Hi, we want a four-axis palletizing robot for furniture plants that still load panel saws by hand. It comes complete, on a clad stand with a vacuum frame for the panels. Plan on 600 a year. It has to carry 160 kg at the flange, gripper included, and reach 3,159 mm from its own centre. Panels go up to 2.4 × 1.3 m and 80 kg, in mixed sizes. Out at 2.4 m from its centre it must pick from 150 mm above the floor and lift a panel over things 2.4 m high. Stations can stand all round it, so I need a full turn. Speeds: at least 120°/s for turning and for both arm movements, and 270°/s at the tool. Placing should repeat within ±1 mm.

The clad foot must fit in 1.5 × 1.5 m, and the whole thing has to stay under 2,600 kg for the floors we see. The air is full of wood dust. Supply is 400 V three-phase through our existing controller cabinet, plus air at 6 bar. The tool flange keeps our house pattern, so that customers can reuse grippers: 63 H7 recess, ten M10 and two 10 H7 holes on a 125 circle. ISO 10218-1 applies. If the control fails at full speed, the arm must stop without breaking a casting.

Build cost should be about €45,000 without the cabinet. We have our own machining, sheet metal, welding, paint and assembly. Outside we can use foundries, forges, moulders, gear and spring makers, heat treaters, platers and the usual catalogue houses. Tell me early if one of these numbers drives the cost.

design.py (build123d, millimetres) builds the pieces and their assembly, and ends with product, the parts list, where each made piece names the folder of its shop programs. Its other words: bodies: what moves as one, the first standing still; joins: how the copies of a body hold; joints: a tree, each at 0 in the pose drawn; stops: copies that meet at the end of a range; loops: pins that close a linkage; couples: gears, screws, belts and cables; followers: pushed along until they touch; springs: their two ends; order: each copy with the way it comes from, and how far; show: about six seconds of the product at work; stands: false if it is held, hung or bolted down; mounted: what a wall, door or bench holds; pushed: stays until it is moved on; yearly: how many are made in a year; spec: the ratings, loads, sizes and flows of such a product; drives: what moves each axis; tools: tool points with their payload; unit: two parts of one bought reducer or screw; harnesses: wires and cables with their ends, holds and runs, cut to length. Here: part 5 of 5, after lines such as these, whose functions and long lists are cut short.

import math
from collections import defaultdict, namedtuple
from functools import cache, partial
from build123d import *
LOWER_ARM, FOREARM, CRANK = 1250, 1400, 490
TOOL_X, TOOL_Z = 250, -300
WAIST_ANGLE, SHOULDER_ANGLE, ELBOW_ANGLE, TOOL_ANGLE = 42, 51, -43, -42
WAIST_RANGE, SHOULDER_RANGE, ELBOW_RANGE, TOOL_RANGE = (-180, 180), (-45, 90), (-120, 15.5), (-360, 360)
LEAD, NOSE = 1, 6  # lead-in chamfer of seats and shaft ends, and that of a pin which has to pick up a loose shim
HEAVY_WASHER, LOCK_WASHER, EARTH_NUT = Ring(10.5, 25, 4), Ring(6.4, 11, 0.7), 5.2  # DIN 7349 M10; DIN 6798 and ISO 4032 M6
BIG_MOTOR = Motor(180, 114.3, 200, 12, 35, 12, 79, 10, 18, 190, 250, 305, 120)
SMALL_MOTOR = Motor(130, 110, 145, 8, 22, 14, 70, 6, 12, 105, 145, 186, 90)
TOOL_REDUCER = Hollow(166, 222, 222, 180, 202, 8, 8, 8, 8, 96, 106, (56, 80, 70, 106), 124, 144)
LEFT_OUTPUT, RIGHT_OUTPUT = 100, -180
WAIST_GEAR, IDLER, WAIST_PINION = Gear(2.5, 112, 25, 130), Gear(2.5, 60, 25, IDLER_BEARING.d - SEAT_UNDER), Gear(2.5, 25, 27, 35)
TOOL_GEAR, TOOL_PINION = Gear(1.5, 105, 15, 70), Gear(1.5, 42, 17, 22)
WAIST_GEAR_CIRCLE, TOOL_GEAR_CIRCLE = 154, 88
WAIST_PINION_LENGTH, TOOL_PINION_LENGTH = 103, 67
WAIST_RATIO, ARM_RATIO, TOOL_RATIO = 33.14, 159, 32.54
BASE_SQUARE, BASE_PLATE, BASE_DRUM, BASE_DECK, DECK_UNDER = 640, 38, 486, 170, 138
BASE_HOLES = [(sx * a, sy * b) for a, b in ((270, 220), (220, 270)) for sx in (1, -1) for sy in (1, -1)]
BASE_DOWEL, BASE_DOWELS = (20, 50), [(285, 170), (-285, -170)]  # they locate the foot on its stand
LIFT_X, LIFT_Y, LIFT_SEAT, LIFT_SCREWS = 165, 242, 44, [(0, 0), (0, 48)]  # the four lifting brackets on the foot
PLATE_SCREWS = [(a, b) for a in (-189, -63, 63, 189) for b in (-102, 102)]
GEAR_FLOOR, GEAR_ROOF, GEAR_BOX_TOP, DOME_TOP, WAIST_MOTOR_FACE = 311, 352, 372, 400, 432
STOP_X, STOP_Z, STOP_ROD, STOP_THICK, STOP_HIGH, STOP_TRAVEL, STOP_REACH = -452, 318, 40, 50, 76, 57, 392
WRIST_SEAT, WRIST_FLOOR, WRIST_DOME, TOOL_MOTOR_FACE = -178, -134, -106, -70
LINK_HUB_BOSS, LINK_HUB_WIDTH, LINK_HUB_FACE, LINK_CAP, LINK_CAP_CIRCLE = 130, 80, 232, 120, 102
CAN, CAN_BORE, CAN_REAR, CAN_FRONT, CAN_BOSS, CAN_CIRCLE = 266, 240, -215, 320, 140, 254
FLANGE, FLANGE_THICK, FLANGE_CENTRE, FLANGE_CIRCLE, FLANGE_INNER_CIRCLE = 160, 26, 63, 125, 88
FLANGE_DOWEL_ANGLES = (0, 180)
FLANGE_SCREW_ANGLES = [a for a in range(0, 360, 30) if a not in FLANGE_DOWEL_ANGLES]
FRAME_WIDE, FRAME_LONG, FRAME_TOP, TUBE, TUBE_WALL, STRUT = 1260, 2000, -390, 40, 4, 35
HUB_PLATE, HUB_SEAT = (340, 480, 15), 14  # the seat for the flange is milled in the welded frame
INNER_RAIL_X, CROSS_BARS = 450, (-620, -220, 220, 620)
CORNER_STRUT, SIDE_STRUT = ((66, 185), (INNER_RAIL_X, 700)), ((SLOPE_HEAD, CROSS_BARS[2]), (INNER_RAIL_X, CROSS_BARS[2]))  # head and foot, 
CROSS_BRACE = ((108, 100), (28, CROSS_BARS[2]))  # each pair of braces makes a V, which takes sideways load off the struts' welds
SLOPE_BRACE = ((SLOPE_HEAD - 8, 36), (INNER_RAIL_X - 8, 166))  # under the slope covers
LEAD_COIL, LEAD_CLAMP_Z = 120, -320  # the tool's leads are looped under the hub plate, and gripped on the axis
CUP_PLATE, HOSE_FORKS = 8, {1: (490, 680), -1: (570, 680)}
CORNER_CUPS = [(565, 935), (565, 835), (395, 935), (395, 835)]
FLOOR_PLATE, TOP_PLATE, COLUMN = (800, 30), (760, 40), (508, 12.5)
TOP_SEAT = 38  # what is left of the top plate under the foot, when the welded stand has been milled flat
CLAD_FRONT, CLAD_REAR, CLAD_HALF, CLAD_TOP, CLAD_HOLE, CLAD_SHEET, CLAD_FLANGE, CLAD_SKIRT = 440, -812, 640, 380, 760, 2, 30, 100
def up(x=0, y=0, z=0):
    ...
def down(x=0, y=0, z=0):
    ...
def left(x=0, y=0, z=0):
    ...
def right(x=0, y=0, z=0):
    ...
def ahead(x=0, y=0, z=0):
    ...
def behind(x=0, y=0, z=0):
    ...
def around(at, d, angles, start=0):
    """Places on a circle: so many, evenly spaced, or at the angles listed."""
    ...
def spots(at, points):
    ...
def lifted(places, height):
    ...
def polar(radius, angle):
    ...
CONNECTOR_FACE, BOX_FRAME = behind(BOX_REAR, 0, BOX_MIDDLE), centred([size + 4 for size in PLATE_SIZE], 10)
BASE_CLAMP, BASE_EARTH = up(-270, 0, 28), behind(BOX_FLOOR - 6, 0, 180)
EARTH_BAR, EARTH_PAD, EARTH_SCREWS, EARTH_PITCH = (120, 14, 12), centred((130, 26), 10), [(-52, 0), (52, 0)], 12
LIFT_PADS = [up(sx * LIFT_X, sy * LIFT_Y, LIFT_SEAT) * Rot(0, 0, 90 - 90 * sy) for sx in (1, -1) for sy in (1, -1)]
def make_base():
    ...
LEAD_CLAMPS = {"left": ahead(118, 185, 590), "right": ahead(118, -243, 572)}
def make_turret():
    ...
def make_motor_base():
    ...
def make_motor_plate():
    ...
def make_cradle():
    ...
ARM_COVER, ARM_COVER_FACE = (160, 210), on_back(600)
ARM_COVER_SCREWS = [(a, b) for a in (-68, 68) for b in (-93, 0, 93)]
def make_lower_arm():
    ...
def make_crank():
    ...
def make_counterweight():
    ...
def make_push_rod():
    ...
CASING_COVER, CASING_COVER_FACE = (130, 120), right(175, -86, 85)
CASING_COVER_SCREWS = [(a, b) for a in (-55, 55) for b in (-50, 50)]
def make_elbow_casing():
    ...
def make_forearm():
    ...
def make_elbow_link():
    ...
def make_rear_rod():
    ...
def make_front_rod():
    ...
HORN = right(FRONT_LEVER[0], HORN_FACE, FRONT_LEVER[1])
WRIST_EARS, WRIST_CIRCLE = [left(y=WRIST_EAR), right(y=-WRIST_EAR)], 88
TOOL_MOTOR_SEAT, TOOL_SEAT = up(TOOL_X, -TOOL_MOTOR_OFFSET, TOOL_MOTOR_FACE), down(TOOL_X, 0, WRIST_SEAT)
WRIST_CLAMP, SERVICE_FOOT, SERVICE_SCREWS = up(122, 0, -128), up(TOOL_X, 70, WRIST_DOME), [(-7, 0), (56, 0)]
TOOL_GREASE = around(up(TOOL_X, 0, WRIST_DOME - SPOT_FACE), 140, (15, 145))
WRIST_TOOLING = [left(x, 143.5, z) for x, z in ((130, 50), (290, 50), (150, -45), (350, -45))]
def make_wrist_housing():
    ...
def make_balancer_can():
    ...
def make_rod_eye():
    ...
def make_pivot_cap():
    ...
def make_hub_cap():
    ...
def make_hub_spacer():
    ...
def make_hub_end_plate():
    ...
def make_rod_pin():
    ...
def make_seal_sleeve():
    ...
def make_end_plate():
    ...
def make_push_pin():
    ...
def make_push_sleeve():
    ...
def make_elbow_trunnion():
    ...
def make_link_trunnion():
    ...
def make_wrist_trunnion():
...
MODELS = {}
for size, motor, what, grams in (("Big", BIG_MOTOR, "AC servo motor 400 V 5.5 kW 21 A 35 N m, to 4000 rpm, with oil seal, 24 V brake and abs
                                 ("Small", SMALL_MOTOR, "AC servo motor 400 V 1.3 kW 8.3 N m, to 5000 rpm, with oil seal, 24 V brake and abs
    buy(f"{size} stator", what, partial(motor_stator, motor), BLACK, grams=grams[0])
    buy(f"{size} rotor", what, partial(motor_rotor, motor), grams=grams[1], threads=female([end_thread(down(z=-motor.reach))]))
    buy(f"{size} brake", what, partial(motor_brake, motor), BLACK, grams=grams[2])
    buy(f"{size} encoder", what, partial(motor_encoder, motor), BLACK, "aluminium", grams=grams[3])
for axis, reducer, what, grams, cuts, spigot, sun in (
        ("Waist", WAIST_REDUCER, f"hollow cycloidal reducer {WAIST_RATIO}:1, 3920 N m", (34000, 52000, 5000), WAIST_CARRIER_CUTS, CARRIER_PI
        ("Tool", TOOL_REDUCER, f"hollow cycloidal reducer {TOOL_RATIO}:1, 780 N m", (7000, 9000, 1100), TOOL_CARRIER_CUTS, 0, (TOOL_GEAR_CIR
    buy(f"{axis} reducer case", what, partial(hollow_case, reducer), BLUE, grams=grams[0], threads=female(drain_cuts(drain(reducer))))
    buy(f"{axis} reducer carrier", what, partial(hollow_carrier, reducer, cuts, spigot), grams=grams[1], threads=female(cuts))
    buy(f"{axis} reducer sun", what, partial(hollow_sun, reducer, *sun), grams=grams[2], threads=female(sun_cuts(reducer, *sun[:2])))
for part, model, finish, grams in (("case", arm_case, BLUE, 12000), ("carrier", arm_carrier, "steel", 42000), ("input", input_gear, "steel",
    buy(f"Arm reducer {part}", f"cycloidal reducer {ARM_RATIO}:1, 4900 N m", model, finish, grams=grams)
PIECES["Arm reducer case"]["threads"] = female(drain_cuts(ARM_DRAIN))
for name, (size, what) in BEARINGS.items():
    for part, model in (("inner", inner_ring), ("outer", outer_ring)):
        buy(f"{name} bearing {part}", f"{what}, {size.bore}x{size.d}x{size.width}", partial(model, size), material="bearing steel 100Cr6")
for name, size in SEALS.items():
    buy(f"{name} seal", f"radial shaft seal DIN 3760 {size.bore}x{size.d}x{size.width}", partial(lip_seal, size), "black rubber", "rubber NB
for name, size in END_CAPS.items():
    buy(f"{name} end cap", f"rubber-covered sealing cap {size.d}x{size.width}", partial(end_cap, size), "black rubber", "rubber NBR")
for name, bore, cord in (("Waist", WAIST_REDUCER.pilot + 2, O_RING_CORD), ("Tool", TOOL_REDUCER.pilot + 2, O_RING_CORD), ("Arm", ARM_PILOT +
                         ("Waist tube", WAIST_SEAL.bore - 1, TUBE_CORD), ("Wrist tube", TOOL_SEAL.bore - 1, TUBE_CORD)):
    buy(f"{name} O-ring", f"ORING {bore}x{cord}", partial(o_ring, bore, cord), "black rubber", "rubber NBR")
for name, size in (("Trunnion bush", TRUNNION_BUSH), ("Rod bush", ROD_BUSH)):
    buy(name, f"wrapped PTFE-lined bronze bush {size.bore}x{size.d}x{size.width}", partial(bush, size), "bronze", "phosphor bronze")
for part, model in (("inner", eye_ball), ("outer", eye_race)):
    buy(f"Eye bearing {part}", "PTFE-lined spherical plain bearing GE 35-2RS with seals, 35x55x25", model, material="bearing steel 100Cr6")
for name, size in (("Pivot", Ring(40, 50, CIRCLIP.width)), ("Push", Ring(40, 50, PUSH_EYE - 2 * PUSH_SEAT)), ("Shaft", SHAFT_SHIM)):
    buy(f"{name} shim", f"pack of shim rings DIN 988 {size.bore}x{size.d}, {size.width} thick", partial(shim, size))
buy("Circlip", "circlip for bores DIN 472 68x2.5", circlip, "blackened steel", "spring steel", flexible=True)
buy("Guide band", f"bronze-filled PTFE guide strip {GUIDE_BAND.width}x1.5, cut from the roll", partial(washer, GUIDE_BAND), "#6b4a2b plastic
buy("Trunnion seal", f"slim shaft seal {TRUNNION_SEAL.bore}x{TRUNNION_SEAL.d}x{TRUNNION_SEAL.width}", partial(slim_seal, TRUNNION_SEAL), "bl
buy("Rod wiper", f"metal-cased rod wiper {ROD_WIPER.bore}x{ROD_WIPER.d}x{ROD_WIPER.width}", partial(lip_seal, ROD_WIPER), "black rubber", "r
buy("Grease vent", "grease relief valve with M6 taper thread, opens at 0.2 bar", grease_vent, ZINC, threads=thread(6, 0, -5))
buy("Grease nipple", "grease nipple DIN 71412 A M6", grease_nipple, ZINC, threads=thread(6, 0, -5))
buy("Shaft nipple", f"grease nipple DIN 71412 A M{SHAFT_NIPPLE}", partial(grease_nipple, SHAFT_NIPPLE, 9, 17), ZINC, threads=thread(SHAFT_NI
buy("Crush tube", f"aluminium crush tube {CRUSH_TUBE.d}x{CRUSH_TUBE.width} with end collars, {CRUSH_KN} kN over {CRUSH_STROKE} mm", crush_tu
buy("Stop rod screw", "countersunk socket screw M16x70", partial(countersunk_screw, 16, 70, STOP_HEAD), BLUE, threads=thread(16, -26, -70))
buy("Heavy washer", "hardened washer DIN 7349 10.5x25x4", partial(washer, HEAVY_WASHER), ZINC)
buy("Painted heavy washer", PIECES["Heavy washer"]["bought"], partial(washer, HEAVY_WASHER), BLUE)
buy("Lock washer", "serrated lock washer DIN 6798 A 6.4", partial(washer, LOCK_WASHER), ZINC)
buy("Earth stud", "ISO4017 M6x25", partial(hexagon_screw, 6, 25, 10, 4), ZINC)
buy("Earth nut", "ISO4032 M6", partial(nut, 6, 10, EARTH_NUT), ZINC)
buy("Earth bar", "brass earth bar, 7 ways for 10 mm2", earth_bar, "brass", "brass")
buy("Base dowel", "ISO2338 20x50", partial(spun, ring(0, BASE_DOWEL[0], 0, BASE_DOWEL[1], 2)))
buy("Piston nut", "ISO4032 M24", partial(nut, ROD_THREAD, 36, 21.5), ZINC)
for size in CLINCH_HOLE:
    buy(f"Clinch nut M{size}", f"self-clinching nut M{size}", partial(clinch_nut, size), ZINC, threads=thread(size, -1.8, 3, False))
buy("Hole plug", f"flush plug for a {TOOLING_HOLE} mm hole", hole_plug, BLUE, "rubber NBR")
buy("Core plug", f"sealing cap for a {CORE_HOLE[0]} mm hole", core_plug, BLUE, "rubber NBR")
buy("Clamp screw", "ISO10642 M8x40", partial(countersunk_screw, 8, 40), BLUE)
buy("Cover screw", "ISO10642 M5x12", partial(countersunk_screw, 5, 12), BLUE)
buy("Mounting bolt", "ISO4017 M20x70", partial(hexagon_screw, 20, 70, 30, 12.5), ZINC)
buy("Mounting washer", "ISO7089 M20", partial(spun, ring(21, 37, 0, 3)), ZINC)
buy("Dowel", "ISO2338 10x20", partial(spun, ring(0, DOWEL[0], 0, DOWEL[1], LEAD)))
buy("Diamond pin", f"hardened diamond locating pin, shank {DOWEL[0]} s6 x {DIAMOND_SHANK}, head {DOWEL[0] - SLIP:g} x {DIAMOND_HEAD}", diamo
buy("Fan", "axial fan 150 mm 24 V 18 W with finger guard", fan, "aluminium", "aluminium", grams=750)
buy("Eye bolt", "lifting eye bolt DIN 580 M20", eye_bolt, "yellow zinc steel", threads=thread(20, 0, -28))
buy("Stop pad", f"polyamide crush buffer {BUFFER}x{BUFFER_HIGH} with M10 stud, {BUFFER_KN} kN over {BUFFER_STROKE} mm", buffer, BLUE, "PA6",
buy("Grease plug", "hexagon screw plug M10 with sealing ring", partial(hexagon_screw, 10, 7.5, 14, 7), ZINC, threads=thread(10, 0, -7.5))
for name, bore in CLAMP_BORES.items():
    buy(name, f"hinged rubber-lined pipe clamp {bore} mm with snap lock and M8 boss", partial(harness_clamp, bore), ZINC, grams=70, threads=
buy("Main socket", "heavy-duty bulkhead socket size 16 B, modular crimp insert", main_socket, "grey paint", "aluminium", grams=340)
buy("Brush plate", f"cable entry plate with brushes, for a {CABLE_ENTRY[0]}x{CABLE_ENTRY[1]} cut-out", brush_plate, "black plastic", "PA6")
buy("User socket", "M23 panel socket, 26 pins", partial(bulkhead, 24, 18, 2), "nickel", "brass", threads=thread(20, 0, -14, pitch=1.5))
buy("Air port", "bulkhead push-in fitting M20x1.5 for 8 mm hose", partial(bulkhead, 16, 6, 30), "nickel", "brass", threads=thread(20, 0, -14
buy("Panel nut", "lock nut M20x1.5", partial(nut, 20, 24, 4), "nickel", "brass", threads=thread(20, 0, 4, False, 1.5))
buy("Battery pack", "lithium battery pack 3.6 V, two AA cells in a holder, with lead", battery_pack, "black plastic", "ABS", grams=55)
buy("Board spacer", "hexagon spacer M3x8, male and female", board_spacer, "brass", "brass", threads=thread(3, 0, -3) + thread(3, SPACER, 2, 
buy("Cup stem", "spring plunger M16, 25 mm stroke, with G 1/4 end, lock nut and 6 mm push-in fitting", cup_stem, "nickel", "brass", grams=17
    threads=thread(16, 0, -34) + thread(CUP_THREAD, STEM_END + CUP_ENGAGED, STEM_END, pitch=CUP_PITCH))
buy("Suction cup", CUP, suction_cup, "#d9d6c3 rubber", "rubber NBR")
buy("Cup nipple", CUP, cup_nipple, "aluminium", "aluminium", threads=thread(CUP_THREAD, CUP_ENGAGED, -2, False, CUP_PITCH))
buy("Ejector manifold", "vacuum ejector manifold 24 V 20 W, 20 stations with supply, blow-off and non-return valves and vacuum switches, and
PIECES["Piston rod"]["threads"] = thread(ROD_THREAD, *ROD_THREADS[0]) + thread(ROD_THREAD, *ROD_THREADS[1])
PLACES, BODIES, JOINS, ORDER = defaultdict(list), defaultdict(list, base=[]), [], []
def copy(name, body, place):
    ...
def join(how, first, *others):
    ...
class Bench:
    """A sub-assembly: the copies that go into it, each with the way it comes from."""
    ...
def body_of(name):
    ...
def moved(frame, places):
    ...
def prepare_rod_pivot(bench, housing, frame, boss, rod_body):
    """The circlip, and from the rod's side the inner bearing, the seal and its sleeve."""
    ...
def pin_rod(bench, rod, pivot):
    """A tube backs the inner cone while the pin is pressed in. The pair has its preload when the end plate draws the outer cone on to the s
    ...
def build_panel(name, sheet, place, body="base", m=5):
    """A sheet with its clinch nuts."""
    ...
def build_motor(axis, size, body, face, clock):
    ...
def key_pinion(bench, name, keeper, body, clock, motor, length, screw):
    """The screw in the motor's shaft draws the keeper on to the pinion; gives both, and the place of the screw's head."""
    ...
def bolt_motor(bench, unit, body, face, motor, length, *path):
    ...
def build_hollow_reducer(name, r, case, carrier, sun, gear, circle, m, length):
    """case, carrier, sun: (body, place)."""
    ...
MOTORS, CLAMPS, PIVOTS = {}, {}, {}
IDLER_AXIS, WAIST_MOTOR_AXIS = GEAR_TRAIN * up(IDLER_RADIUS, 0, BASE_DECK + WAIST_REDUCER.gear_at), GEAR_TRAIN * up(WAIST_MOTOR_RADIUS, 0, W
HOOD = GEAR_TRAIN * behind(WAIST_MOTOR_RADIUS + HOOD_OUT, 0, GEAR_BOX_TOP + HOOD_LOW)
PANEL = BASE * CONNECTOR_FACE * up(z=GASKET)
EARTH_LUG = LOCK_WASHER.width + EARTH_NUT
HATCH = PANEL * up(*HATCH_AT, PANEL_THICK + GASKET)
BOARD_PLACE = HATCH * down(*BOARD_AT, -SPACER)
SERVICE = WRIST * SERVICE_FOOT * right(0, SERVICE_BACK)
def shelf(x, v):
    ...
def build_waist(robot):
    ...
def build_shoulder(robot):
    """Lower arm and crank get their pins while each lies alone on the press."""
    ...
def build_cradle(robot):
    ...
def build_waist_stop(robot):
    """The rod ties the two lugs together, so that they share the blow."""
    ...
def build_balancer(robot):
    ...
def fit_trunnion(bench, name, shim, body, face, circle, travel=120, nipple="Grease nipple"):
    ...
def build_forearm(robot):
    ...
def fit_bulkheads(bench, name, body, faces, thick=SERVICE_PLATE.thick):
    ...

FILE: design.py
def build_wrist(robot):
    wrist, flange, service = Bench("wrist"), Bench("tool flange"), Bench("service plate")
    axis = WRIST * up(TOOL_X)
    housing = wrist.put("Wrist housing", "wrist", WRIST)
    wrist.plugs(housing, moved(WRIST, WRIST_TOOLING))
    cone = wrist.bearing("Tool", housing, "tool gear", axis * down(z=-120))
    output = axis * up(z=TOOL_Z + FLANGE_THICK)
    wrist.take(build_hollow_reducer("Tool", TOOL_REDUCER, ("wrist", output), ("tool", TOOL * up(z=FLANGE_THICK)), ("tool gear", output * Rot(0, 0, -90)),
                                    TOOL_GEAR, TOOL_GEAR_CIRCLE, 6, 20), WRIST, -80)
    join("press", cone, "Tool reducer sun-1")
    wrist.screws("wrist", around(output * down(z=TOOL_REDUCER.step), TOOL_REDUCER.circle, TOOL_REDUCER.count, 22.5), 8, 110, painted=True)
    plate = flange.put("Tool flange", "tool", TOOL)
    join("press", flange.put("Wrist tube", "tool", TOOL * up(z=FLANGE_THICK + 4)), plate)
    flange.put("Wrist tube O-ring", "tool", TOOL * up(z=FLANGE_THICK + 4 + TUBE_GLAND[1] / 2), 200)
    wrist.take(flange, TOOL, -200)
    wrist.screws("tool", around(TOOL * down(z=11), FLANGE_INNER_CIRCLE, 8, 22.5), 10, 35)
    wrist.seal("Tool", housing, axis * up(z=WRIST_DOME - LEAD))
    wrist.put_all("Grease plug", "wrist", moved(WRIST, TOOL_GREASE), 20)
    wrist.put("Grease plug", "wrist", output * drain(TOOL_REDUCER), 20)
    seat = WRIST * TOOL_MOTOR_SEAT
    face, clock = seat * Rot(0, 0, -90), seat * Rot(0, 0, 90 + 180 / TOOL_PINION.teeth)
    motor = build_motor("tool", "Small", "wrist", face, clock)
    key_pinion(motor, "Tool pinion", "End plate", "tool rotor", clock, SMALL_MOTOR, TOOL_PINION_LENGTH, 35)
    bolt_motor(wrist, motor, "wrist", face, SMALL_MOTOR, 30, 110, (300, 0, 0))
    wrist.clamp("wrist", "Arm clamp", "wrist", WRIST * WRIST_CLAMP, 19, 20, (-250, 0, 0))
    service.put("Service plate", "wrist", SERVICE)
    PORTS["wrist air"] = fit_bulkheads(service, "Air port", "wrist", [shelf(*p) for p in WRIST_AIR_PORTS])
    PORTS["wrist user"] = fit_bulkheads(service, "User socket", "wrist", [shelf(*WRIST_SOCKET)])
    service.clamp("tool top", "Tool lead clamp", "wrist", SERVICE * ahead(SERVICE_FROM - SERVICE_PLATE.thick, WING_HIGH, WING_REACH) * Rot(0, 0, 180), SERVICE_PLATE.thick, 60)
    wrist.take(service, WRIST, 10, (-60, -20, 0), (0, 0, 500))
    wrist.screws("wrist", spots(WRIST * SERVICE_FOOT * up(z=3), SERVICE_SCREWS), 6, 12, (-400, 0, 200))
    PIVOTS["horn"] = prepare_rod_pivot(wrist, housing, WRIST, HORN, "front rod")
    robot.take(wrist, FORE * ahead(), 300)
    for face in moved(WRIST, WRIST_EARS):
        fit_trunnion(robot, "Wrist trunnion", "Wrist shim", "wrist", face, WRIST_CIRCLE)
    for name, frame, ends in (("Rear rod", REAR_ROD, ("lug", "link rear")), ("Front rod", FRONT_ROD, ("link front", "horn"))):
        rod = robot.put(name, name.lower(), frame, 200)
        for end in ends:
            pin_rod(robot, rod, PIVOTS[end])

def build_covers(robot):
    """The battery and its board come out on their hatch, so that the plate stays on and the encoders stay fed."""
    panel, hatch, outside = Bench("connector plate"), Bench("battery hatch"), PANEL * up(z=PANEL_THICK)
    panel.put("Connector plate", "base", PANEL)
    PORTS["main"] = panel.put_all("Main socket", "base", spots(outside, MAIN_SOCKETS.values()))
    panel.screws("base", spots(outside * up(z=4), SOCKET_SCREWS), 4, 10)
    PORTS["base air"] = fit_bulkheads(panel, "Air port", "base", spots(outside, BASE_AIR_PORTS), PANEL_THICK)
    PORTS["base user"] = fit_bulkheads(panel, "User socket", "base", spots(outside, [USER_SOCKET]), PANEL_THICK)
    PORTS["earth"], inside = panel.put("Earth stud", "base", outside * up(*EARTH_AT), 30), PANEL * down(*EARTH_AT)
    for z in (0, EARTH_LUG + 1):  # the first nut locks the stud on a bare spot of the plate, the second holds the lug
        panel.put("Lock washer", "base", inside * up(z=z), 25)
        panel.put("Earth nut", "base", inside * up(z=z + LOCK_WASHER.width), 25)
    PORTS["earth bar"], heads = robot.put("Earth bar", "base", BASE * BASE_EARTH, 100), spots(BASE * BASE_EARTH * up(z=EARTH_BAR[2]), EARTH_SCREWS)
    robot.put_all("Lock washer", "base", heads, 100)
    robot.screws("base", lifted(heads, LOCK_WASHER.width), 6, 25)
    robot.put("Plate gasket", "base", BASE * CONNECTOR_FACE)
    robot.take(panel, PANEL, 60)
    robot.screws("base", spots(outside, PLATE_SCREWS), 6, 16)
    hatch.put("Battery hatch", "base", HATCH)
    hatch.put_all("Board spacer", "base", spots(HATCH * down(*BOARD_AT), BOARD_HOLES), 10)
    hatch.put("Battery board", "base", BOARD_PLACE, 30)
    hatch.screws("base", spots(BOARD_PLACE * up(z=BOARD_THICK), BOARD_HOLES), 3, 5)
    hatch.put("Battery pack", "base", HATCH * down(*BATTERY_AT), 30)
    hatch.screws("base", spots(HATCH * down(*BATTERY_AT, -2), BATTERY_SCREWS), 3, 5)
    robot.put("Hatch gasket", "base", HATCH * up(z=-GASKET))
    robot.take(hatch, HATCH, 60)
    robot.screws("base", spots(HATCH * up(z=PANEL_THICK), HATCH_SCREWS), 4, 12)
    robot.put("Arm cover", "lower arm", ARM * ARM_COVER_FACE, 20)
    robot.screws("lower arm", spots(ARM * ARM_COVER_FACE * up(z=3), ARM_COVER_SCREWS), 6, 12, painted=True)
    robot.put("Casing cover", "forearm", FORE * CASING_COVER_FACE, 20)
    robot.put_all("Cover screw", "forearm", spots(FORE * CASING_COVER_FACE * up(z=PANEL_THICK), CASING_COVER_SCREWS), 14)


def leaning(ends, sx, sy):
    """A strut's place: from its foot on the frame up to its head under the hub plate."""
    (hx, hy), (fx, fy) = ((sx * x, sy * y) for x, y in ends)
    return TOOL * up(fx, fy, FRAME_TOP) * Rot(0, 0, math.degrees(math.atan2(hy - fy, hx - fx))) * Rot(0, strut(ends).mitre, 0)


QUARTERS = [(1, 1), (-1, 1), (1, -1), (-1, -1)]
BRIDGES = [(560, 0, 0), (-560, 0, 180), (0, 930, 90), (0, -930, -90)]
CUPS = [(sx * x, sy * y, math.degrees(math.atan2(sy * (HOSE_FORKS[sy][1] - y), sx * (HOSE_FORKS[sy][0] - x)))) for sx, sy in QUARTERS for x, y in CORNER_CUPS]
CUPS += [(x, y, turn) for (x, y, _), turn in zip(BRIDGES, (85, 95, -20, 165))]  # each elbow points along its hose
CUP_SEATS = [TOOL * up(x, y, FRAME_TOP + CUP_PLATE) * Rot(0, 0, turn) for x, y, turn in CUPS]
VALVES = TOOL * up(0, MANIFOLD_Y, FRAME_TOP + TRAY_SHEET.thick)


def build_gripper():
    """The frame is TIG welded in a jig, and coated afterwards."""
    frame, middle = Bench("vacuum frame"), FRAME_TOP - TUBE / 2
    put = lambda name, place: frame.put(name, "tool", place, 100, TOOL)
    inner = {s: put("Inner rail", TOOL * left(s * INNER_RAIL_X, -INNER_RAIL.length / 2, middle)) for s in (1, -1)}
    bars = [put("Cross bar", TOOL * ahead(-CROSS_BAR.length / 2, y, middle)) for y in CROSS_BARS]
    ends = {s: put("End rail", TOOL * ahead(-END_RAIL.length / 2, s * (FRAME_LONG - TUBE) / 2, middle)) for s in (1, -1)}
    outer = {s: put("Outer rail", TOOL * left(s * (FRAME_WIDE - TUBE) / 2, -OUTER_RAIL.length / 2, middle)) for s in (1, -1)}
    for s in (1, -1):
        join("weld", inner[s], *bars, *ends.values())
        join("weld", outer[s], *ends.values())
    bridge = TOOL * ahead(-CLAMP_HEIGHT - CUP_PLATE, 0, FRAME_TOP)
    join("weld", put("Lead bridge", bridge), *bars[1:3])
    frame.take(build_panel("Valve tray", TRAY_SHEET, TOOL * up(0, MANIFOLD_Y, FRAME_TOP), "tool"), TOOL, 100)
    join("weld", "Valve tray-1", *bars[2:])
    struts = {}
    for sx, sy in QUARTERS:
        join("weld", put("Corner plate", TOOL * up(sx * CORNER_MIDDLE[0], sy * CORNER_MIDDLE[1], FRAME_TOP)), outer[sx], inner[sx], ends[sy])
        struts[sx, sy] = [put(name, leaning(line, sx, sy)) for name, line in
                          (("Cross brace", CROSS_BRACE), ("Slope brace", SLOPE_BRACE), ("Corner strut", CORNER_STRUT), ("Side strut", SIDE_STRUT))]
        join("weld", bars[2 if sy > 0 else 1], struts[sx, sy][0])
        join("weld", inner[sx], *struts[sx, sy][1:])
    for (x, y, turn), rails in zip(BRIDGES, ((outer[1], inner[1]), (outer[-1], inner[-1]), (ends[1],), (ends[-1],))):
        join("weld", put("Cup bridge", TOOL * up(x, y, FRAME_TOP) * Rot(0, 0, turn)), *rails)
    join("weld", put("Hub plate", TOOL * up(z=-HUB_SEAT)), *(name for quarter in struts.values() for name in quarter))
    for sx, sy in QUARTERS:
        join("weld", frame.put("Hose duct", "tool", TOOL * down(sx * DUCT_AT[0], sy * DUCT_AT[1], FRAME_TOP + DUCT_HIGH), 250 * sx, TOOL * ahead()), inner[sx], outer[sx])
    for s in (1, -1):
        slope = leaning(SIDE_STRUT, s, 0) * behind(-STRUT / 2, 0, SIDE_BAR.length / 2 - 14) * Rot(0, 0, 90)
        join("weld", frame.put("Slope cover", "tool", slope, 200 * s, TOOL * ahead()), struts[s, 1][-1], struts[s, -1][-1])
    frame.step([copy("Ejector manifold", "tool", VALVES)], VALVES, 10, (0, 700, 0))
    frame.screws("tool", spots(VALVES * up(z=6), MANIFOLD_SCREWS), 5, 16, (0, 700, 0))
    frame.clamp("tool low", "Tool lead clamp", "tool", bridge * up(0, LEAD_CLAMP_Z - FRAME_TOP, CUP_PLATE) * Rot(0, 0, -90), CUP_PLATE, 10, (250, 0, 0))
    frame.put_all("Cup stem", "tool", CUP_SEATS, 110)
    for seat in lifted(CUP_SEATS, STEM_END):
        frame.step([copy("Cup nipple", "tool", seat), copy("Suction cup", "tool", seat)], seat, -30)
    return frame


def build_cell():
    robot, cell = Bench("robot"), Bench("cell")
    for build in (build_waist, build_shoulder, build_cradle, build_waist_stop, build_forearm, build_wrist, build_balancer, build_covers):
        build(robot)
    for pad in moved(BASE, LIFT_PADS):
        robot.put("Lifting bracket", "base", pad, 150, pad * left())
        robot.screws("base", spots(pad * up(z=LIFT_BRACKET.thick), LIFT_SCREWS), 16, 60, (0, 300, 0))
    foot = cell.put("Floor plate", "base", FLOOR)
    column = cell.put("Column", "base", FLOOR * up(z=FLOOR_PLATE[1]))
    top = cell.put("Top plate", "base", BASE * up(z=-TOP_SEAT))
    join("weld", column, foot, top)
    for plate, face in ((foot, FLOOR * up(z=FLOOR_PLATE[1])), (top, BASE * down(z=-TOP_SEAT))):
        for at in around(face, COLUMN[0], 4, 45):
            join("weld", cell.put("Gusset", "base", at * right(y=GUSSET_SHEET.thick / 2), 300, at * ahead()), plate, column)
    join("press", top, *cell.put_all("Base dowel", "base", spots(BASE * up(z=-BASE_DOWEL[1] / 2), BASE_DOWELS)))
    cell.take(robot, BASE, 200)
    for name, z, travel in (("Mounting washer", 0, 10), ("Mounting bolt", 3, 75)):
        for x, y in BASE_HOLES:
            cell.step([copy(name, "base", BASE * up(x, y, BASE_PLATE + z))], BASE, travel, (2 * x, 2 * y, 0))
    cell.dowels("Tool flange-1", around(TOOL * down(), FLANGE_CIRCLE, FLANGE_DOWEL_ANGLES), 8)
    cell.take(build_gripper(), TOOL, -100)
    seats, way_out = around(TOOL * down(z=-HUB_SEAT), FLANGE_CIRCLE, FLANGE_SCREW_ANGLES), [(0, 0, 150), (*polar(40, -FLANGE_SCREW_ANGLES[0]), 0), (0, 0, 400)]
    cell.step([copy("Heavy washer", "tool", at) for at in seats], seats[0], 32, *way_out)
    cell.screws("tool", lifted(seats, HEAVY_WASHER.width), 10, 30, *way_out)
    for place in (right(CLAD_MIDDLE, CLAD_HALF), up(CLAD_MIDDLE, -CLAD_HALF) * Rot(0, 0, 180) * right()):
        cell.take(build_panel("Side panel", SIDE_PANEL, FLOOR * place), FLOOR * place, -200)
    rear = FLOOR * ahead(CLAD_REAR)
    for name, sheet, place in (("End panel", END_PANEL, FLOOR * behind(CLAD_FRONT)), ("Rear panel", REAR_PANEL, rear)):
        cell.take(build_panel(name, sheet, place), place, -100)
        cell.screws("base", [place * down(side * (CLAD_HALF - CLAD_EDGE), y) for side in (1, -1) for y in CLAD_CORNER_SCREWS], 5, 10)
    cell.put("Brush plate", "base", rear * ENTRY_FACE, 20)
    cell.screws("base", spots(rear * ENTRY_FACE * up(z=4), ENTRY_SCREWS), 5, 10)
    for name, side in (("Top panel", 1), ("Mirrored top panel", -1)):
        cell.put(name, "base", BASE * down(z=CLAD_TOP), 700 * side, BASE * left())
        cell.screws("base", [BASE * up(x, side * y, CLAD_TOP) for x, y in TOP_SCREWS], 5, 10)
    ORDER.extend(cell.steps)


PORTS = {}
build_cell()


# ================================================================ wiring
# The controller stands in a cabinet of its own; it has the fuses, and its stop circuit cuts the amplifiers and drops the brakes. It feeds the base's sockets:
#   two power sockets, each for two motors: 400 V three-phase from one amplifier to each motor, on pins 1 to 6.
#                  Waist, shoulder and elbow take 21 A at rated and 53 A at peak torque, through 70 A modules and M40 plugs; the tool takes 6.3 and 18 A;
#                  24 V from the brake outputs (1.1 A each) on pins 10 to 13, and 24 V 0.8 A for the fan on pins 14 and 15 of the second, in a 16 A module;
#   signal socket: 5 V 0.15 A, one serial pair and the 3.6 V battery pair for each absolute encoder, all under one screen;
#   user socket:   23 conductors and earth to the wrist, of which the ejector manifold takes four, for 24 V 0.9 A and its field bus;  air ports: 6 bar.
# Earth comes in on the leading PE contact of each power socket, and goes to a bar on a bare, milled pad of the base; from there to each motor and to the plate's stud.
# Every wire and cable in the trunk is insulated for 600 V. The cables are torsion types, rated for 450 degrees each way on 0.5 m.
# The battery board keeps the encoders' turn counters alive while the controller is off.
ENDS, HOLDS, RUNS, WIRES, CABLES = {}, {}, [], [], []
USER_PINS, USER_EARTH_PIN = range(5, 24), 26  # beside the four cores of the screened cable


def end(on, by, mouth, **more):
    row = list(Vector(way(mouth)).cross(Vector(more["exit"]))) if "exit" in more else way(mouth, 1, 0, 0)
    return {"on": on, "by": by, "at": point(mouth), "out": way(mouth), "row": row, **more}


def tie(on, place):
    """The bundle runs along the place's z."""
    return {"tie": on, "at": point(place), "along": way(place)}


def clamped(key):
    clamp, seat = CLAMPS[key]
    return {"by": clamp, "at": point(seat, z=CLAMP_HEIGHT), "along": way(seat, 1, 0, 0)}


def single(mm2, colour):
    return f"{mm2} mm2 PTFE flex 600 V {colour}"


def hose(d, start, stop, colour="black"):
    return {"kind": f"{colour} PU hose {d}x{d - 2}", "d": d, "from": start, "to": stop}


def user_cable(start, stop):
    cores = (("USER 24V", "brown", 0.9), ("USER 0V", "blue", 0.9), ("BUS H", "white", 0.1), ("BUS L", "black", 0.1))
    return {"kind": "4x0.25 screened torsion robot cable 600 V", "from": start, "to": stop,
            "cores": [[net, str(pin), str(pin), colour, amps] for pin, (net, colour, amps) in enumerate(cores, 1)]}


def earth_ways(middle):
    """Neighbouring ways of the earth bar, about a place so many pitches from its middle."""
    return end(PORTS["earth bar"], "ferrule", BASE * BASE_EARTH * right(middle * EARTH_PITCH, -EARTH_BAR[1] / 2, EARTH_BAR[2] / 2), pitch=EARTH_PITCH)


def wire_base():
    inside = lambda at: PANEL * down(*at, PANEL_THICK - 14)
    for (key, at), socket in zip(MAIN_SOCKETS.items(), PORTS["main"]):
        pins, amps = (24, 10) if key == "signal" else (16, 70)
        ENDS[key] = end("Connector plate-1", f"heavy-duty {pins}", inside(at), drawn=socket, amps=amps, keyed="coding pins")
    ENDS["user"] = end("Connector plate-1", "M23 26", inside(USER_SOCKET), drawn=PORTS["base user"][0])
    ENDS["motor earths"] = earth_ways(1.5)
    ENDS.update({f"air in {k}": end(port, "fitting", inside(at)) for k, (port, at) in enumerate(zip(PORTS["base air"], BASE_AIR_PORTS), 1)})
    RUNS.extend({"via": [key, LENGTHS[key], *LEAD_POINTS.get(key, []), "base"], **({"cover": "ties"} if key in (*MAIN_SOCKETS, "user", "motor earths") else {})} for key in ENDS)
    ENDS["backup"] = {"board": "Battery board-1", "ref": "J3"}
    RUNS.append({"via": ["backup", LENGTHS["backup"], *LEAD_POINTS["backup"], "signal"], "cover": "sleeve"})


def earth_leads():
    sockets = {key: end(socket, "ferrule", PANEL * up(*MAIN_SOCKETS[key], PANEL_THICK) * SOCKET_EARTH) for key, socket in zip(("power", "second power"), PORTS["main"])}
    stud = {"on": PORTS["earth"], "by": "ring M6", "at": point(PANEL, *EARTH_AT, -EARTH_LUG), "out": way(PANEL, 0, -1, 0), "row": way(PANEL, z=-1)}
    ends = {"power PE": sockets["power"], "plate": stud, "second power PE": sockets["second power"]}
    return {"name": "Earth leads", "after": "Plate gasket-1", "ends": {"bar": earth_ways(-2), **ends}, "runs": [["bar", LENGTHS[key], key] for key in ends],
            "wires": [["PE", f"bar.{k}", f"{key}.1", single(6, "green-yellow")] for k, key in enumerate(ends, 1)]}


def wire_trunk():
    """Through the waist the wires, cables and hoses lie loose, so that each twists by itself."""
    for start, stop, points in (("base", "waist", [point(BASE, -90, 0, 52), point(BASE, -14, 0, 110), point(BASE, 0, 0, 200), point(BASE, 0, 0, 420)]),
                                ("waist", "arm low", [point(SHOULDER, -80, -30, 0)]), ("arm low", "arm high", []),
                                ("arm high", "fore root", [point(ARM, 40, 0, 1150), point(FORE, 100, 0, 50)]), ("fore root", "fore end", []),
                                ("fore end", "wrist", [point(WRIST, 0, 0, -10)])):
        HOLDS.update({key: clamped(key) for key in (start, stop)})
        RUNS.append({"via": [start, LENGTHS[stop], *points, stop], **({} if start == "base" else {"cover": "braid"})})


def wire_motors():
    RUNS.extend({"via": ["waist", LENGTHS[side], side], "cover": "braid"} for side in LEAD_CLAMPS)
    HOLDS.update({side: clamped(side) for side in LEAD_CLAMPS})
    leads = {"waist": ("right", (-1, 0, 0), None), "shoulder": ("left", (0, 0, -1), None), "elbow": ("right", (0, 0, -1), None), "tool": ("wrist", (-1, 0, 0), (-1, 0, 0))}
    for k, (axis, (face, _, _, brake, encoder)) in enumerate(MOTORS.items()):
        motor, plug, size, amps = (SMALL_MOTOR, "M23 6", 1.5, 6.3) if axis == "tool" else (BIG_MOTOR, "M40 6", 6, 21)
        hold, *exits = leads[axis]
        power, signal, net, socket = f"{axis} power", f"{axis} encoder", axis.upper(), list(MAIN_SOCKETS)[k // 2]
        for key, on, by, mouth, turn in zip((power, signal), (brake, encoder), (plug, "M12 8"), motor_sockets(motor), exits):
            ENDS[key] = end(on, by, face * mouth, keyed="labelled with its axis", fitted_in_place=axis == "tool", **({"exit": way(face, *turn)} if turn else {}))
            RUNS.append({"via": [hold, LENGTHS[key], *LEAD_POINTS.get(key, []), key], "cover": "sleeve"})
        cores = [(f"{net} {phase}", single(size, colour), amps) for phase, colour in zip("UVW", ("red", "white", "black"))]
        cores += [("PE", single(size, "green-yellow"), 0), (f"{net} BRAKE+", single(0.5, "orange"), 1.1), (f"{net} BRAKE-", single(0.5, "grey"), 1.1)]
        starts = [f"{socket}.{pin}" for pin in ((4, 5, 6, 12, 13) if k % 2 else (1, 2, 3, 10, 11))]
        starts.insert(3, f"motor earths.{k + 1}")
        WIRES.extend([name, starts[n], f"{power}.{n + 1}", wire, load] for n, (name, wire, load) in enumerate(cores))
        battery = [(f"BAT_{net}", "red", 0.001), ("GND", "black", 0.001)]
        WIRES.extend([name, f"backup.{2 * k + pin}", f"signal.{6 * k + 4 + pin}", f"AWG24 flex {colour}", load] for pin, (name, colour, load) in enumerate(battery, 1))
        cores = [(f"{net} {name}", colour, 0.15) for name, colour in (("5V", "brown"), ("0V", "white"), ("DATA+", "green"), ("DATA-", "yellow"))]
        CABLES.append({"kind": "6x0.25 screened torsion robot cable 600 V", "from": "signal", "to": signal,
                       "cores": [[name, str(6 * k + pin), str(pin), colour, load] for pin, (name, colour, load) in enumerate(cores + battery, 1)]})
    ENDS["fan"] = end("Fan-1", "lead", HOOD * behind(-FAN / 2, FAN_AT, -19))
    RUNS.append({"via": ["right", LENGTHS["fan"], "fan"], "cover": "sleeve"})
    WIRES.extend([name, f"second power.{13 + pin}", f"fan.{pin}", single(0.5, colour), 0.8] for pin, name, colour in ((1, "FAN+", "red"), (2, "FAN-", "black")))


def wire_services():
    under = lambda at: shelf(*at) * down(z=-14)
    ENDS["service"] = end("Service plate-1", "M23 26", under(WRIST_SOCKET), drawn=PORTS["wrist user"][0])
    RUNS.append({"via": ["wrist", LENGTHS["service"], "service"], "cover": "ties"})
    CABLES.append(user_cable("user", "service"))
    WIRES.extend([f"USER {pin}", f"user.{pin}", f"service.{pin}", single(0.25, "violet"), 1] for pin in USER_PINS)
    WIRES.append(["PE", f"user.{USER_EARTH_PIN}", f"service.{USER_EARTH_PIN}", single(0.5, "green-yellow"), 0])
    for k, (port, at) in enumerate(zip(PORTS["wrist air"], WRIST_AIR_PORTS), 1):
        ENDS[f"air out {k}"] = end(port, "fitting", under(at))
        RUNS.append(["wrist", LENGTHS[f"air out {k}"], f"air out {k}"])
        CABLES.append(hose(8, f"air in {k}", f"air out {k}"))


def tool_leads():
    """Between their two clamps they run down the tool's axis and through a slack loop, which spreads its turns to 250 degrees a metre"""
    coil = [point(TOOL, *polar(LEAD_COIL / 2, 90 * k), -80 - 18 * k) for k in range(10)]
    ends = {"socket": end(PORTS["wrist user"][0], "M23 26", shelf(*WRIST_SOCKET) * up(z=24), exit=way(WRIST, 0, -1, 0)),
            "node": end("Ejector manifold-1", "M12 8", VALVES * right(145, -53, 25))}
    runs = [["socket", LENGTHS["socket"], "tool top", LENGTHS["tool low"], point(TOOL), *coil, "tool low", LENGTHS["node"], "node"]]
    cables = [user_cable("socket", "node")]
    for k, x in enumerate((75, 97, 119)):
        port, inlet = f"port {k + 1}", f"inlet {k + 1}"
        ends[port] = end(PORTS["wrist air"][k], "fitting", shelf(*WRIST_AIR_PORTS[k]) * up(z=16))
        ends[inlet] = end("Ejector manifold-1", "fitting", VALVES * right(x, -53, 25))
        runs += [[port, LENGTHS[port], "tool top"], ["tool low", LENGTHS[inlet], point(TOOL, x, 190, FRAME_TOP + 22), inlet]]
        cables.append(hose(8, port, inlet, "blue"))
    return {"name": "Tool leads", "ends": ends, "holds": {key: clamped(key) for key in ("tool top", "tool low")}, "runs": runs, "cables": cables}


def vacuum_hoses(s):
    """The ten hoses of one side: along the cross bar, then both ways beside the outer rail, under the ducts."""
    rail, beside, low = f"Outer rail-{(3 - s) // 2}", s * (FRAME_WIDE / 2 - TUBE - 11), FRAME_TOP - 10
    holds = {"bar": tie("Cross bar-4", TOOL * ahead(s * 200, CROSS_BARS[3] - 8, FRAME_TOP + 12)), "fork": tie("Cross bar-4", TOOL * ahead(s * 335, CROSS_BARS[3] - 8, FRAME_TOP + 12)),
             "middle": tie(rail, TOOL * left(beside, 190, low)), "far": tie(rail, TOOL * left(beside, -640, low))}
    ends, cables = {}, []
    runs = [{"via": ["bar", 137, "fork", 605, point(TOOL, s * 470, 600, FRAME_TOP + 14), point(TOOL, s * 560, 480, FRAME_TOP), "middle", 833, "far"], "cover": "ties"}]
    mine = [(k, x, y) for k, (x, y, _) in enumerate(CUPS) if s * (x or y) > 0]
    for n, (k, x, y) in enumerate(mine):
        ends[f"ejector {n}"] = end("Ejector manifold-1", "fitting", VALVES * left(s * PORT_PITCH * (n + 0.5), 50, 66))
        ends[f"cup {n}"] = end(f"Cup stem-{k + 1}", "fitting", CUP_SEATS[k] * STEM_PORT)
        over = [] if x else [point(TOOL, s * 490, s * 740, FRAME_TOP + 40), point(TOOL, s * 320, s * 800, FRAME_TOP + 55)]
        if (s * x, y) == CORNER_CUPS[2]:
            over = [point(TOOL, s * 490, 650, FRAME_TOP + 25), point(TOOL, s * 480, 750, FRAME_TOP + 55)]
        runs += [[f"ejector {n}", EJECTOR_HOSES[n], "bar"], ["fork" if y > 0 else "far" if y else "middle", (*CUP_HOSES, END_CUP_HOSE[s])[n], *over, f"cup {n}"]]
        cables.append(hose(6, f"ejector {n}", f"cup {n}", "blue"))
    return {"name": f"Vacuum hoses, {'front' if s > 0 else 'rear'}", "ends": ends, "holds": holds, "runs": runs, "cables": cables}


# Cut lengths, by the end or hold that a run leads to; those in the base let the connector plate and the hatch come well off.
LENGTHS = {"power": 410, "second power": 375, "signal": 375, "user": 395, "backup": 300, **{f"air in {k}": 385 for k in range(1, 7)},
           "motor earths": 260, "power PE": 240, "second power PE": 240, "plate": 240,
           "waist": 845, "arm low": 760, "arm high": 595, "fore root": 810, "fore end": 820, "wrist": 455, "left": 400, "right": 360,
           "waist power": 480, "waist encoder": 505, "elbow power": 420, "elbow encoder": 505, "shoulder power": 400, "shoulder encoder": 475, "fan": 320,
           "tool power": 380, "tool encoder": 370, "service": 345, **{f"air out {k}": length for k, length in enumerate((290, 305, 325, 280, 300, 315), 1)},
           "socket": 250, "port 1": 250, "port 2": 250, "port 3": 250, "tool low": 1450, "node": 400, "inlet 1": 400, "inlet 2": 400, "inlet 3": 400}
EJECTOR_HOSES, CUP_HOSES, END_CUP_HOSE = (300, 285, 275, 255, 250, 245, 235, 230, 220, 215), (435, 340, 480, 285, 300, 205, 365, 290, 200), {1: 775, -1: 685}
LEAD_POINTS = {"tool power": [point(WRIST, 240, -34, -30), point(WRIST, 355, -30, 30)], "tool encoder": [point(WRIST, 230, -34, 0), point(WRIST, 325, -30, 80)],
               "waist power": [point(ROBOT, 125, -450, 610)], "waist encoder": [point(ROBOT, 135, -440, 620), point(ROBOT, 60, -490, 690)],
               "motor earths": [point(BASE, -428, -18, 95), point(BASE, -340, 0, 68)], "backup": [point(BASE, -440, -140, 120), point(BASE, -440, -90, 95)]}
for wire in (wire_base, wire_trunk, wire_motors, wire_services):
    wire()
HARNESSES = [
    {"name": "Internal harness", "after": "Plate gasket-1", "ends": ENDS, "holds": HOLDS, "runs": RUNS, "wires": WIRES, "cables": CABLES},
    {"name": "Battery lead", "after": "Battery pack-1", "ends": {"pack": end("Battery pack-1", "lead", HATCH * down(*BATTERY_AT, -18)), "board": {"board": "Battery board-1", "ref": "J1"}},
     "runs": [["pack", 90, "board"]], "wires": [["PACK", "pack.1", "board.1", "AWG24 red", 0.001], ["GND", "pack.2", "board.2", "AWG24 black", 0.001]]},
    earth_leads(), tool_leads(), vacuum_hoses(1), vacuum_hoses(-1)]

# ================================================================ the product
def copies(name, shape=None):
    shape = shape or MODELS[name]()
    return [place * shape for place in PLACES[name]]


if __name__ == "__main__":
    assembly = Compound(children=[
        *copies("Base", make_base()),  # Base
        *copies("Turret", make_turret()),  # Turret
        *copies("Motor base", make_motor_base()),  # Motor base
        *copies("Motor plate", make_motor_plate()),  # Motor plate
        *copies("Cradle", make_cradle()),  # Cradle
        *copies("Lower arm", make_lower_arm()),  # Lower arm
        *copies("Crank", make_crank()),  # Crank
        *copies("Push rod", make_push_rod()),  # Push rod
        *copies("Balancer can", make_balancer_can()),  # Balancer can
        *copies("Counterweight", make_counterweight()),  # Counterweight
        *copies("Elbow casing", make_elbow_casing()),  # Elbow casing
        *copies("Forearm", make_forearm()),  # Forearm
        *copies("Elbow link", make_elbow_link()),  # Elbow link
        *copies("Rear rod", make_rear_rod()),  # Rear rod
        *copies("Front rod", make_front_rod()),  # Front rod
        *copies("Wrist housing", make_wrist_housing()),  # Wrist housing
        *copies("Rod pin", make_rod_pin()),  # Rod pin
        *copies("Push pin", make_push_pin()),  # Push pin
        *copies("Push sleeve", make_push_sleeve()),  # Push sleeve
        *copies("Elbow trunnion", make_elbow_trunnion()),  # Elbow trunnion
        *copies("Link trunnion", make_link_trunnion()),  # Link trunnion
        *copies("Wrist trunnion", make_wrist_trunnion()),  # Wrist trunnion
        *copies("Balancer trunnion", make_balancer_trunnion()),  # Balancer trunnion
        *copies("Seal sleeve", make_seal_sleeve()),  # Seal sleeve
        *copies("Clevis pin", make_clevis_pin()),  # Clevis pin

        *copies("Crank stub", make_crank_stub()),  # Crank stub
        *copies("Idler pin", make_idler_pin()),  # Idler pin
        *copies("Pinion stub", make_pinion_stub()),  # Pinion stub
        *copies("Stop rod", make_stop_rod()),  # Stop rod
        *copies("Piston rod", make_piston_rod()),  # Piston rod
        *copies("Pivot cap", make_pivot_cap()),  # Pivot cap
        *copies("Hub cap", make_hub_cap()),  # Hub cap
        *copies("Balancer head", make_balancer_head()),  # Balancer head
        *copies("Piston", make_piston()),  # Piston
        *copies("Rod eye", make_rod_eye()),  # Rod eye
        *copies("End plate", make_end_plate()),  # End plate
        *copies("Hub end plate", make_hub_end_plate()),  # Hub end plate
        *copies("Hub spacer", make_hub_spacer()),  # Hub spacer
        *copies("Waist tube", make_waist_tube()),  # Waist tube
        *copies("Wrist tube", make_wrist_tube()),  # Wrist tube
        *copies("Tool flange", make_tool_flange()),  # Tool flange
        *copies("Waist gear", make_waist_gear()),  # Waist gear
        *copies("Idler", make_idler()),  # Idler
        *copies("Waist pinion", make_waist_pinion()),  # Waist pinion
        *copies("Tool gear", make_tool_gear()),  # Tool gear
        *copies("Tool pinion", make_tool_pinion()),  # Tool pinion
        *copies("Outer spring", make_outer_spring()),  # Outer spring
        *copies("Inner spring", make_inner_spring()),  # Inner spring
        *copies("Arm cover", make_arm_cover()),  # Arm cover
        *copies("Can cover", make_can_cover()),  # Can cover
        *copies("Fan hood", make_fan_hood()),  # Fan hood
        *copies("Harness bracket", make_harness_bracket()),  # Harness bracket
        *copies("Service plate", make_service_plate()),  # Service plate
        *copies("Side panel", make_side_panel()),  # Side panel
        *copies("End panel", make_end_panel()),  # End panel
        *copies("Rear panel", make_rear_panel()),  # Rear panel
        *copies("Top panel", make_top_panel()),  # Top panel
        *copies("Mirrored top panel", make_mirrored_top_panel()),  # Mirrored top panel
        *copies("Elbow shim", make_elbow_shim()),  # Elbow shim
        *copies("Wrist shim", make_wrist_shim()),  # Wrist shim
        *copies("Connector plate", make_connector_plate()),  # Connector plate
        *copies("Battery hatch", make_battery_hatch()),  # Battery hatch
        *copies("Casing cover", make_casing_cover()),  # Casing cover
        *copies("Waist dog", make_waist_dog()),  # Waist dog
        *copies("Waist stop", make_waist_stop()),  # Waist stop
        *copies("Lifting bracket", make_lifting_bracket()),  # Lifting bracket
        *copies("Floor plate", make_floor_plate()),  # Floor plate
        *copies("Column", make_column()),  # Column
        *copies("Top plate", make_top_plate()),  # Top plate
        *copies("Gusset", make_gusset()),  # Gusset
        *copies("Hub plate", make_hub_plate()),  # Hub plate
        *copies("Outer rail", make_outer_rail()),  # Outer rail
        *copies("Inner rail", make_inner_rail()),  # Inner rail
        *copies("End rail", make_end_rail()),  # End rail
        *copies("Cross bar", make_cross_bar()),  # Cross bar
        *copies("Corner strut", make_corner_strut()),  # Corner strut
        *copies("Side strut", make_side_strut()),  # Side strut
        *copies("Cross brace", make_cross_brace()),  # Cross brace
        *copies("Slope brace", make_slope_brace()),  # Slope brace
        *copies("Corner plate", make_corner_plate()),  # Corner plate
        *copies("Cup bridge", make_cup_bridge()),  # Cup bridge
        *copies("Lead bridge", make_lead_bridge()),  # Lead bridge
        *copies("Valve tray", make_valve_tray()),  # Valve tray
        *copies("Slope cover", make_slope_cover()),  # Slope cover
        *copies("Hose duct", make_hose_duct()),  # Hose duct
        *copies("Plate gasket", make_plate_gasket()),  # Plate gasket
        *copies("Hatch gasket", make_hatch_gasket()),  # Hatch gasket
        *copies("Battery board", make_battery_board()),  # Battery board
        *copies("Big stator"),  # Big stator
        *copies("Big rotor"),  # Big rotor
        *copies("Big brake"),  # Big brake
        *copies("Big encoder"),  # Big encoder
        *copies("Small stator"),  # Small stator
        *copies("Small rotor"),  # Small rotor
        *copies("Small brake"),  # Small brake
        *copies("Small encoder"),  # Small encoder
        *copies("Waist reducer case"),  # Waist reducer case
        *copies("Waist reducer carrier"),  # Waist reducer carrier
        *copies("Waist reducer sun"),  # Waist reducer sun
        *copies("Tool reducer case"),  # Tool reducer case
        *copies("Tool reducer carrier"),  # Tool reducer carrier
        *copies("Tool reducer sun"),  # Tool reducer sun
        *copies("Arm reducer case"),  # Arm reducer case
        *copies("Arm reducer carrier"),  # Arm reducer carrier
        *copies("Arm reducer input"),  # Arm reducer input
        *copies("Pivot bearing inner"),  # Pivot bearing inner
        *copies("Pivot bearing outer"),  # Pivot bearing outer
        *copies("Wrist bearing inner"),  # Wrist bearing inner
        *copies("Wrist bearing outer"),  # Wrist bearing outer
        *copies("Elbow bearing inner"),  # Elbow bearing inner
        *copies("Elbow bearing outer"),  # Elbow bearing outer
        *copies("Crank bearing inner"),  # Crank bearing inner
        *copies("Crank bearing outer"),  # Crank bearing outer
        *copies("Idler bearing inner"),  # Idler bearing inner
        *copies("Idler bearing outer"),  # Idler bearing outer
        *copies("Pinion bearing inner"),  # Pinion bearing inner
        *copies("Pinion bearing outer"),  # Pinion bearing outer
        *copies("Waist bearing inner"),  # Waist bearing inner
        *copies("Waist bearing outer"),  # Waist bearing outer
        *copies("Tool bearing inner"),  # Tool bearing inner
        *copies("Tool bearing outer"),  # Tool bearing outer
        *copies("Pivot seal"),  # Pivot seal
        *copies("Wrist seal"),  # Wrist seal
        *copies("Elbow seal"),  # Elbow seal
        *copies("Elbow inner seal"),  # Elbow inner seal
        *copies("Waist seal"),  # Waist seal
        *copies("Tool seal"),  # Tool seal
        *copies("Input seal"),  # Input seal
        *copies("Wrist end cap"),  # Wrist end cap
        *copies("Waist O-ring"),  # Waist O-ring
        *copies("Tool O-ring"),  # Tool O-ring
        *copies("Arm O-ring"),  # Arm O-ring
        *copies("Waist tube O-ring"),  # Waist tube O-ring
        *copies("Wrist tube O-ring"),  # Wrist tube O-ring
        *copies("Trunnion bush"),  # Trunnion bush
        *copies("Trunnion seal"),  # Trunnion seal
        *copies("Rod bush"),  # Rod bush
        *copies("Eye bearing inner"),  # Eye bearing inner
        *copies("Eye bearing outer"),  # Eye bearing outer
        *copies("Pivot shim"),  # Pivot shim
        *copies("Push shim"),  # Push shim
        *copies("Shaft shim"),  # Shaft shim
        *copies("Circlip"),  # Circlip
        *copies("Guide band"),  # Guide band
        *copies("Rod wiper"),  # Rod wiper
        *copies("Grease vent"),  # Grease vent
        *copies("Grease nipple"),  # Grease nipple
        *copies("Shaft nipple"),  # Shaft nipple
        *copies("Crush tube"),  # Crush tube
        *copies("Stop rod screw"),  # Stop rod screw
        *copies("Heavy washer"),  # Heavy washer
        *copies("Painted heavy washer"),  # Painted heavy washer
        *copies("Lock washer"),  # Lock washer
        *copies("Earth stud"),  # Earth stud
        *copies("Earth nut"),  # Earth nut
        *copies("Earth bar"),  # Earth bar
        *copies("Base dowel"),  # Base dowel
        *copies("Piston nut"),  # Piston nut
        *copies("Clinch nut M4"),  # Clinch nut M4
        *copies("Clinch nut M5"),  # Clinch nut M5
        *copies("Hole plug"),  # Hole plug
        *copies("Core plug"),  # Core plug
        *copies("Clamp screw"),  # Clamp screw
        *copies("Cover screw"),  # Cover screw
        *copies("Mounting bolt"),  # Mounting bolt
        *copies("Mounting washer"),  # Mounting washer
        *copies("Dowel"),  # Dowel
        *copies("Diamond pin"),  # Diamond pin
        *copies("Fan"),  # Fan
        *copies("Eye bolt"),  # Eye bolt
        *copies("Stop pad"),  # Stop pad
        *copies("Grease plug"),  # Grease plug
        *copies("Trunk clamp"),  # Trunk clamp
        *copies("Arm clamp"),  # Arm clamp
        *copies("Right lead clamp"),  # Right lead clamp
        *copies("Left lead clamp"),  # Left lead clamp
        *copies("Tool lead clamp"),  # Tool lead clamp
        *copies("Main socket"),  # Main socket
        *copies("Brush plate"),  # Brush plate
        *copies("User socket"),  # User socket
        *copies("Air port"),  # Air port
        *copies("Panel nut"),  # Panel nut
        *copies("Battery pack"),  # Battery pack
        *copies("Board spacer"),  # Board spacer
        *copies("Cup stem"),  # Cup stem
        *copies("Suction cup"),  # Suction cup
        *copies("Cup nipple"),  # Cup nipple
        *copies("Ejector manifold"),  # Ejector manifold
        *copies("Screw M8x30"),  # Screw M8x30
        *copies("Painted screw M12x55"),  # Painted screw M12x55
        *copies("Screw M16x60"),  # Screw M16x60
        *copies("Screw M6x16"),  # Screw M6x16
        *copies("Screw M10x25"),  # Screw M10x25
        *copies("Screw M10x35"),  # Screw M10x35
        *copies("Screw M10x60"),  # Screw M10x60
        *copies("Screw M12x35"),  # Screw M12x35
        *copies("Screw M6x12"),  # Screw M6x12
        *copies("Screw M4x12"),  # Screw M4x12
        *copies("Painted screw M16x50"),  # Painted screw M16x50
        *copies("Screw M8x12"),  # Screw M8x12
        *copies("Screw M12x20"),  # Screw M12x20
        *copies("Screw M16x120"),  # Screw M16x120
        *copies("Painted screw M12x90"),  # Painted screw M12x90
        *copies("Painted screw M10x50"),  # Painted screw M10x50
        *copies("Painted screw M8x10"),  # Painted screw M8x10
        *copies("Painted screw M8x20"),  # Painted screw M8x20
        *copies("Screw M8x120"),  # Screw M8x120
        *copies("Painted screw M6x16"),  # Painted screw M6x16
        *copies("Screw M10x30"),  # Screw M10x30
        *copies("Screw M6x20"),  # Screw M6x20
        *copies("Painted screw M8x110"),  # Painted screw M8x110
        *copies("Painted screw M8x25"),  # Painted screw M8x25
        *copies("Painted screw M6x12"),  # Painted screw M6x12
        *copies("Screw M4x10"),  # Screw M4x10
        *copies("Screw M6x25"),  # Screw M6x25
        *copies("Screw M3x5"),  # Screw M3x5
        *copies("Screw M5x16"),  # Screw M5x16
        *copies("Screw M8x20"),  # Screw M8x20
        *copies("Screw M5x10"),  # Screw M5x10
    ])


def hinge(name, on, moves, frame, travel=None, drawn=0, **more):
    limits = {"range": [end - drawn for end in travel]} if travel else {}
    return {"name": name, "type": "hinge", "on": on, "moves": moves, "at": point(frame), "axis": way(frame), **limits, **more}


def loop(first, second, frame):
    return {"between": [first, second], "at": point(frame), "axis": way(frame)}


def drive(axis, rated, peak, speed):
    return {"joint": axis, "by": list(MOTORS[axis][1:3]), "rated": rated, "peak": peak, "speed": speed, "brake": True}


# The controller keeps the arms within ARM_ANGLES of each other, short of their buffers, and the frame clear of the arm; the ranges are given singly
ELBOW_FOR_FULL_SWING = -22.5

product = {
    "name": "Four-axis palletizing robot, 160 kg",
    "yearly": 600,
    "pieces": PIECES,
    "bodies": dict(BODIES),
    "joins": JOINS,
    "joints": [
        hinge("waist", "base", "turret", ROBOT * up(z=BASE_DECK + 50), WAIST_RANGE, WAIST_ANGLE),
        hinge("shoulder", "turret", "lower arm", SHOULDER * left(y=LEFT_OUTPUT + 55), SHOULDER_RANGE, SHOULDER_ANGLE, after={"elbow": ELBOW_FOR_FULL_SWING - ELBOW_ANGLE}),
        hinge("elbow", "turret", "crank", SHOULDER * right(y=RIGHT_OUTPUT - 55), ELBOW_RANGE, ELBOW_ANGLE),
        hinge("elbow pivot", "lower arm", "forearm", ELBOW * right()),
        hinge("link pivot", "lower arm", "elbow link", ELBOW * left(y=LINK_HUB_FACE - LINK_HUB_WIDTH / 2)),
        hinge("wrist pivot", "forearm", "wrist", WRIST * left()),
        hinge("tool", "wrist", "tool", TOOL * up(z=80), TOOL_RANGE, TOOL_ANGLE),
        hinge("push rod pivot", "crank", "push rod", PUSH * left()),
        hinge("rear rod pivot", "turret", "rear rod", REAR_ROD * left(y=54)),
        hinge("front rod pivot", "elbow link", "front rod", FRONT_ROD * left(y=54)),
        hinge("balancer swing", "turret", "balancer", BALANCER * left()),
        {"name": "balancer stroke", "type": "slide", "on": "balancer", "moves": "piston", "at": point(BALANCER, z=CAN_FRONT), "axis": way(BALANCER)},
        {"name": "waist stop", "type": "slide", "on": "base", "moves": "waist stop", "at": point(BASE, STOP_X, 0, STOP_Z), "axis": way(BASE, 0, 1, 0),
         "range": [-STOP_TRAVEL, STOP_TRAVEL]},
        hinge("waist gear", "turret", "waist gear", ROBOT * up(z=GEAR_ROOF)),
        hinge("idler", "turret", "idler", IDLER_AXIS),
        hinge("tool gear", "wrist", "tool gear", WRIST * up(TOOL_X, 0, WRIST_FLOOR)),
        *(hinge(f"{axis} rotor", body_of(stator), f"{axis} rotor", face) for axis, (face, stator, *_) in MOTORS.items())],
    "stops": [{"joint": "waist stop", "at": at, "between": ["Waist stop-1", f"Crush tube-{k}"]} for k, at in ((1, -STOP_TRAVEL), (2, STOP_TRAVEL))],
    "followers": [{"joint": "waist stop", "between": ["Waist stop-1", "Waist dog-1"], "pushed": True}],
    "loops": [loop("push rod", "forearm", PUSH * left(z=LOWER_ARM)), loop("rear rod", "elbow link", REAR_ROD * left(LOWER_ARM, -54)),
              loop("front rod", "wrist", FRONT_ROD * left(FOREARM, -54)), loop("piston", "lower arm", BALANCER * left(z=PIN_DISTANCE))],
    "couples": [
        {"follows": "waist gear", "drive": "waist", "ratio": -WAIST_RATIO, "between": ["Waist reducer sun-1", "Waist reducer carrier-1"], "unit": True},
        {"follows": "idler", "drive": "waist gear", "ratio": -WAIST_GEAR.teeth / IDLER.teeth, "between": ["Idler-1", "Waist gear-1"]},
        {"follows": "waist rotor", "drive": "idler", "ratio": -IDLER.teeth / WAIST_PINION.teeth, "between": ["Waist pinion-1", "Idler-1"]},
        {"follows": "shoulder rotor", "drive": "shoulder", "ratio": ARM_RATIO, "between": ["Arm reducer input-1", "Arm reducer carrier-1"], "unit": True},
        {"follows": "elbow rotor", "drive": "elbow", "ratio": ARM_RATIO, "between": ["Arm reducer input-2", "Arm reducer carrier-2"], "unit": True},
        {"follows": "tool gear", "drive": "tool", "ratio": TOOL_RATIO, "between": ["Tool reducer sun-1", "Tool reducer carrier-1"], "unit": True},
        {"follows": "tool rotor", "drive": "tool gear", "ratio": -TOOL_GEAR.teeth / TOOL_PINION.teeth, "between": ["Tool pinion-1", "Tool gear-1"]}],
    "springs": [{"copy": f"{name}-1", "from": ["balancer", point(BALANCER, z=PISTON_AT + SPRING_LENGTH - z)], "to": ["piston", point(BALANCER, z=PISTON_AT + z)]}
                for name, z in SPRING_SEATS.items()],
    # Motor torque (35 and 87.6 N m; 8.3 and 23.3 at the wrist) x ratio x 0.85, or the reducer's rating if that is less.
    # The balancer gives the shoulder up to 3,250 N m more.
    "drives": [drive("waist", 3920, 9800, 140), drive("shoulder", 4700, 11800, 136), drive("elbow", 4700, 11800, 136), drive("tool", 570, 1600, 305)],
    "tools": [{"on": "Tool flange-1", "at": point(TOOL), "payload_kg": 160}],
    "harnesses": HARNESSES,
    "order": ORDER,
    "show": [{"move": {"shoulder": 5, "elbow": -5}, "seconds": 0.6},
             {"move": {"shoulder": -40, "elbow": 35}, "seconds": 1.2},
             {"move": {"waist": -185, "tool": 95}, "seconds": 1.8},
             {"move": {"shoulder": 8, "elbow": -14}, "seconds": 1.2},
             {"move": {"shoulder": -30, "elbow": 20}, "seconds": 0.8},
             {"move": {"waist": 0, "tool": 0, "shoulder": 0, "elbow": 0}, "seconds": 1.8}],
    "stands": False,
    "mounted": ["Floor plate-1", "Side panel-1", "Side panel-2", "End panel-1", "Rear panel-1"],  # by floor anchors, which belong to the site
    "spec": {"grams": 1700000 + 590000, "volts": 400, "mates": [["Tool flange-1", "PCD 125"]],
             "loads": [{"on": "Tool flange-1", "newtons": 1570, "way": [0, 0, -1], "at": point(TOOL)}]},
}
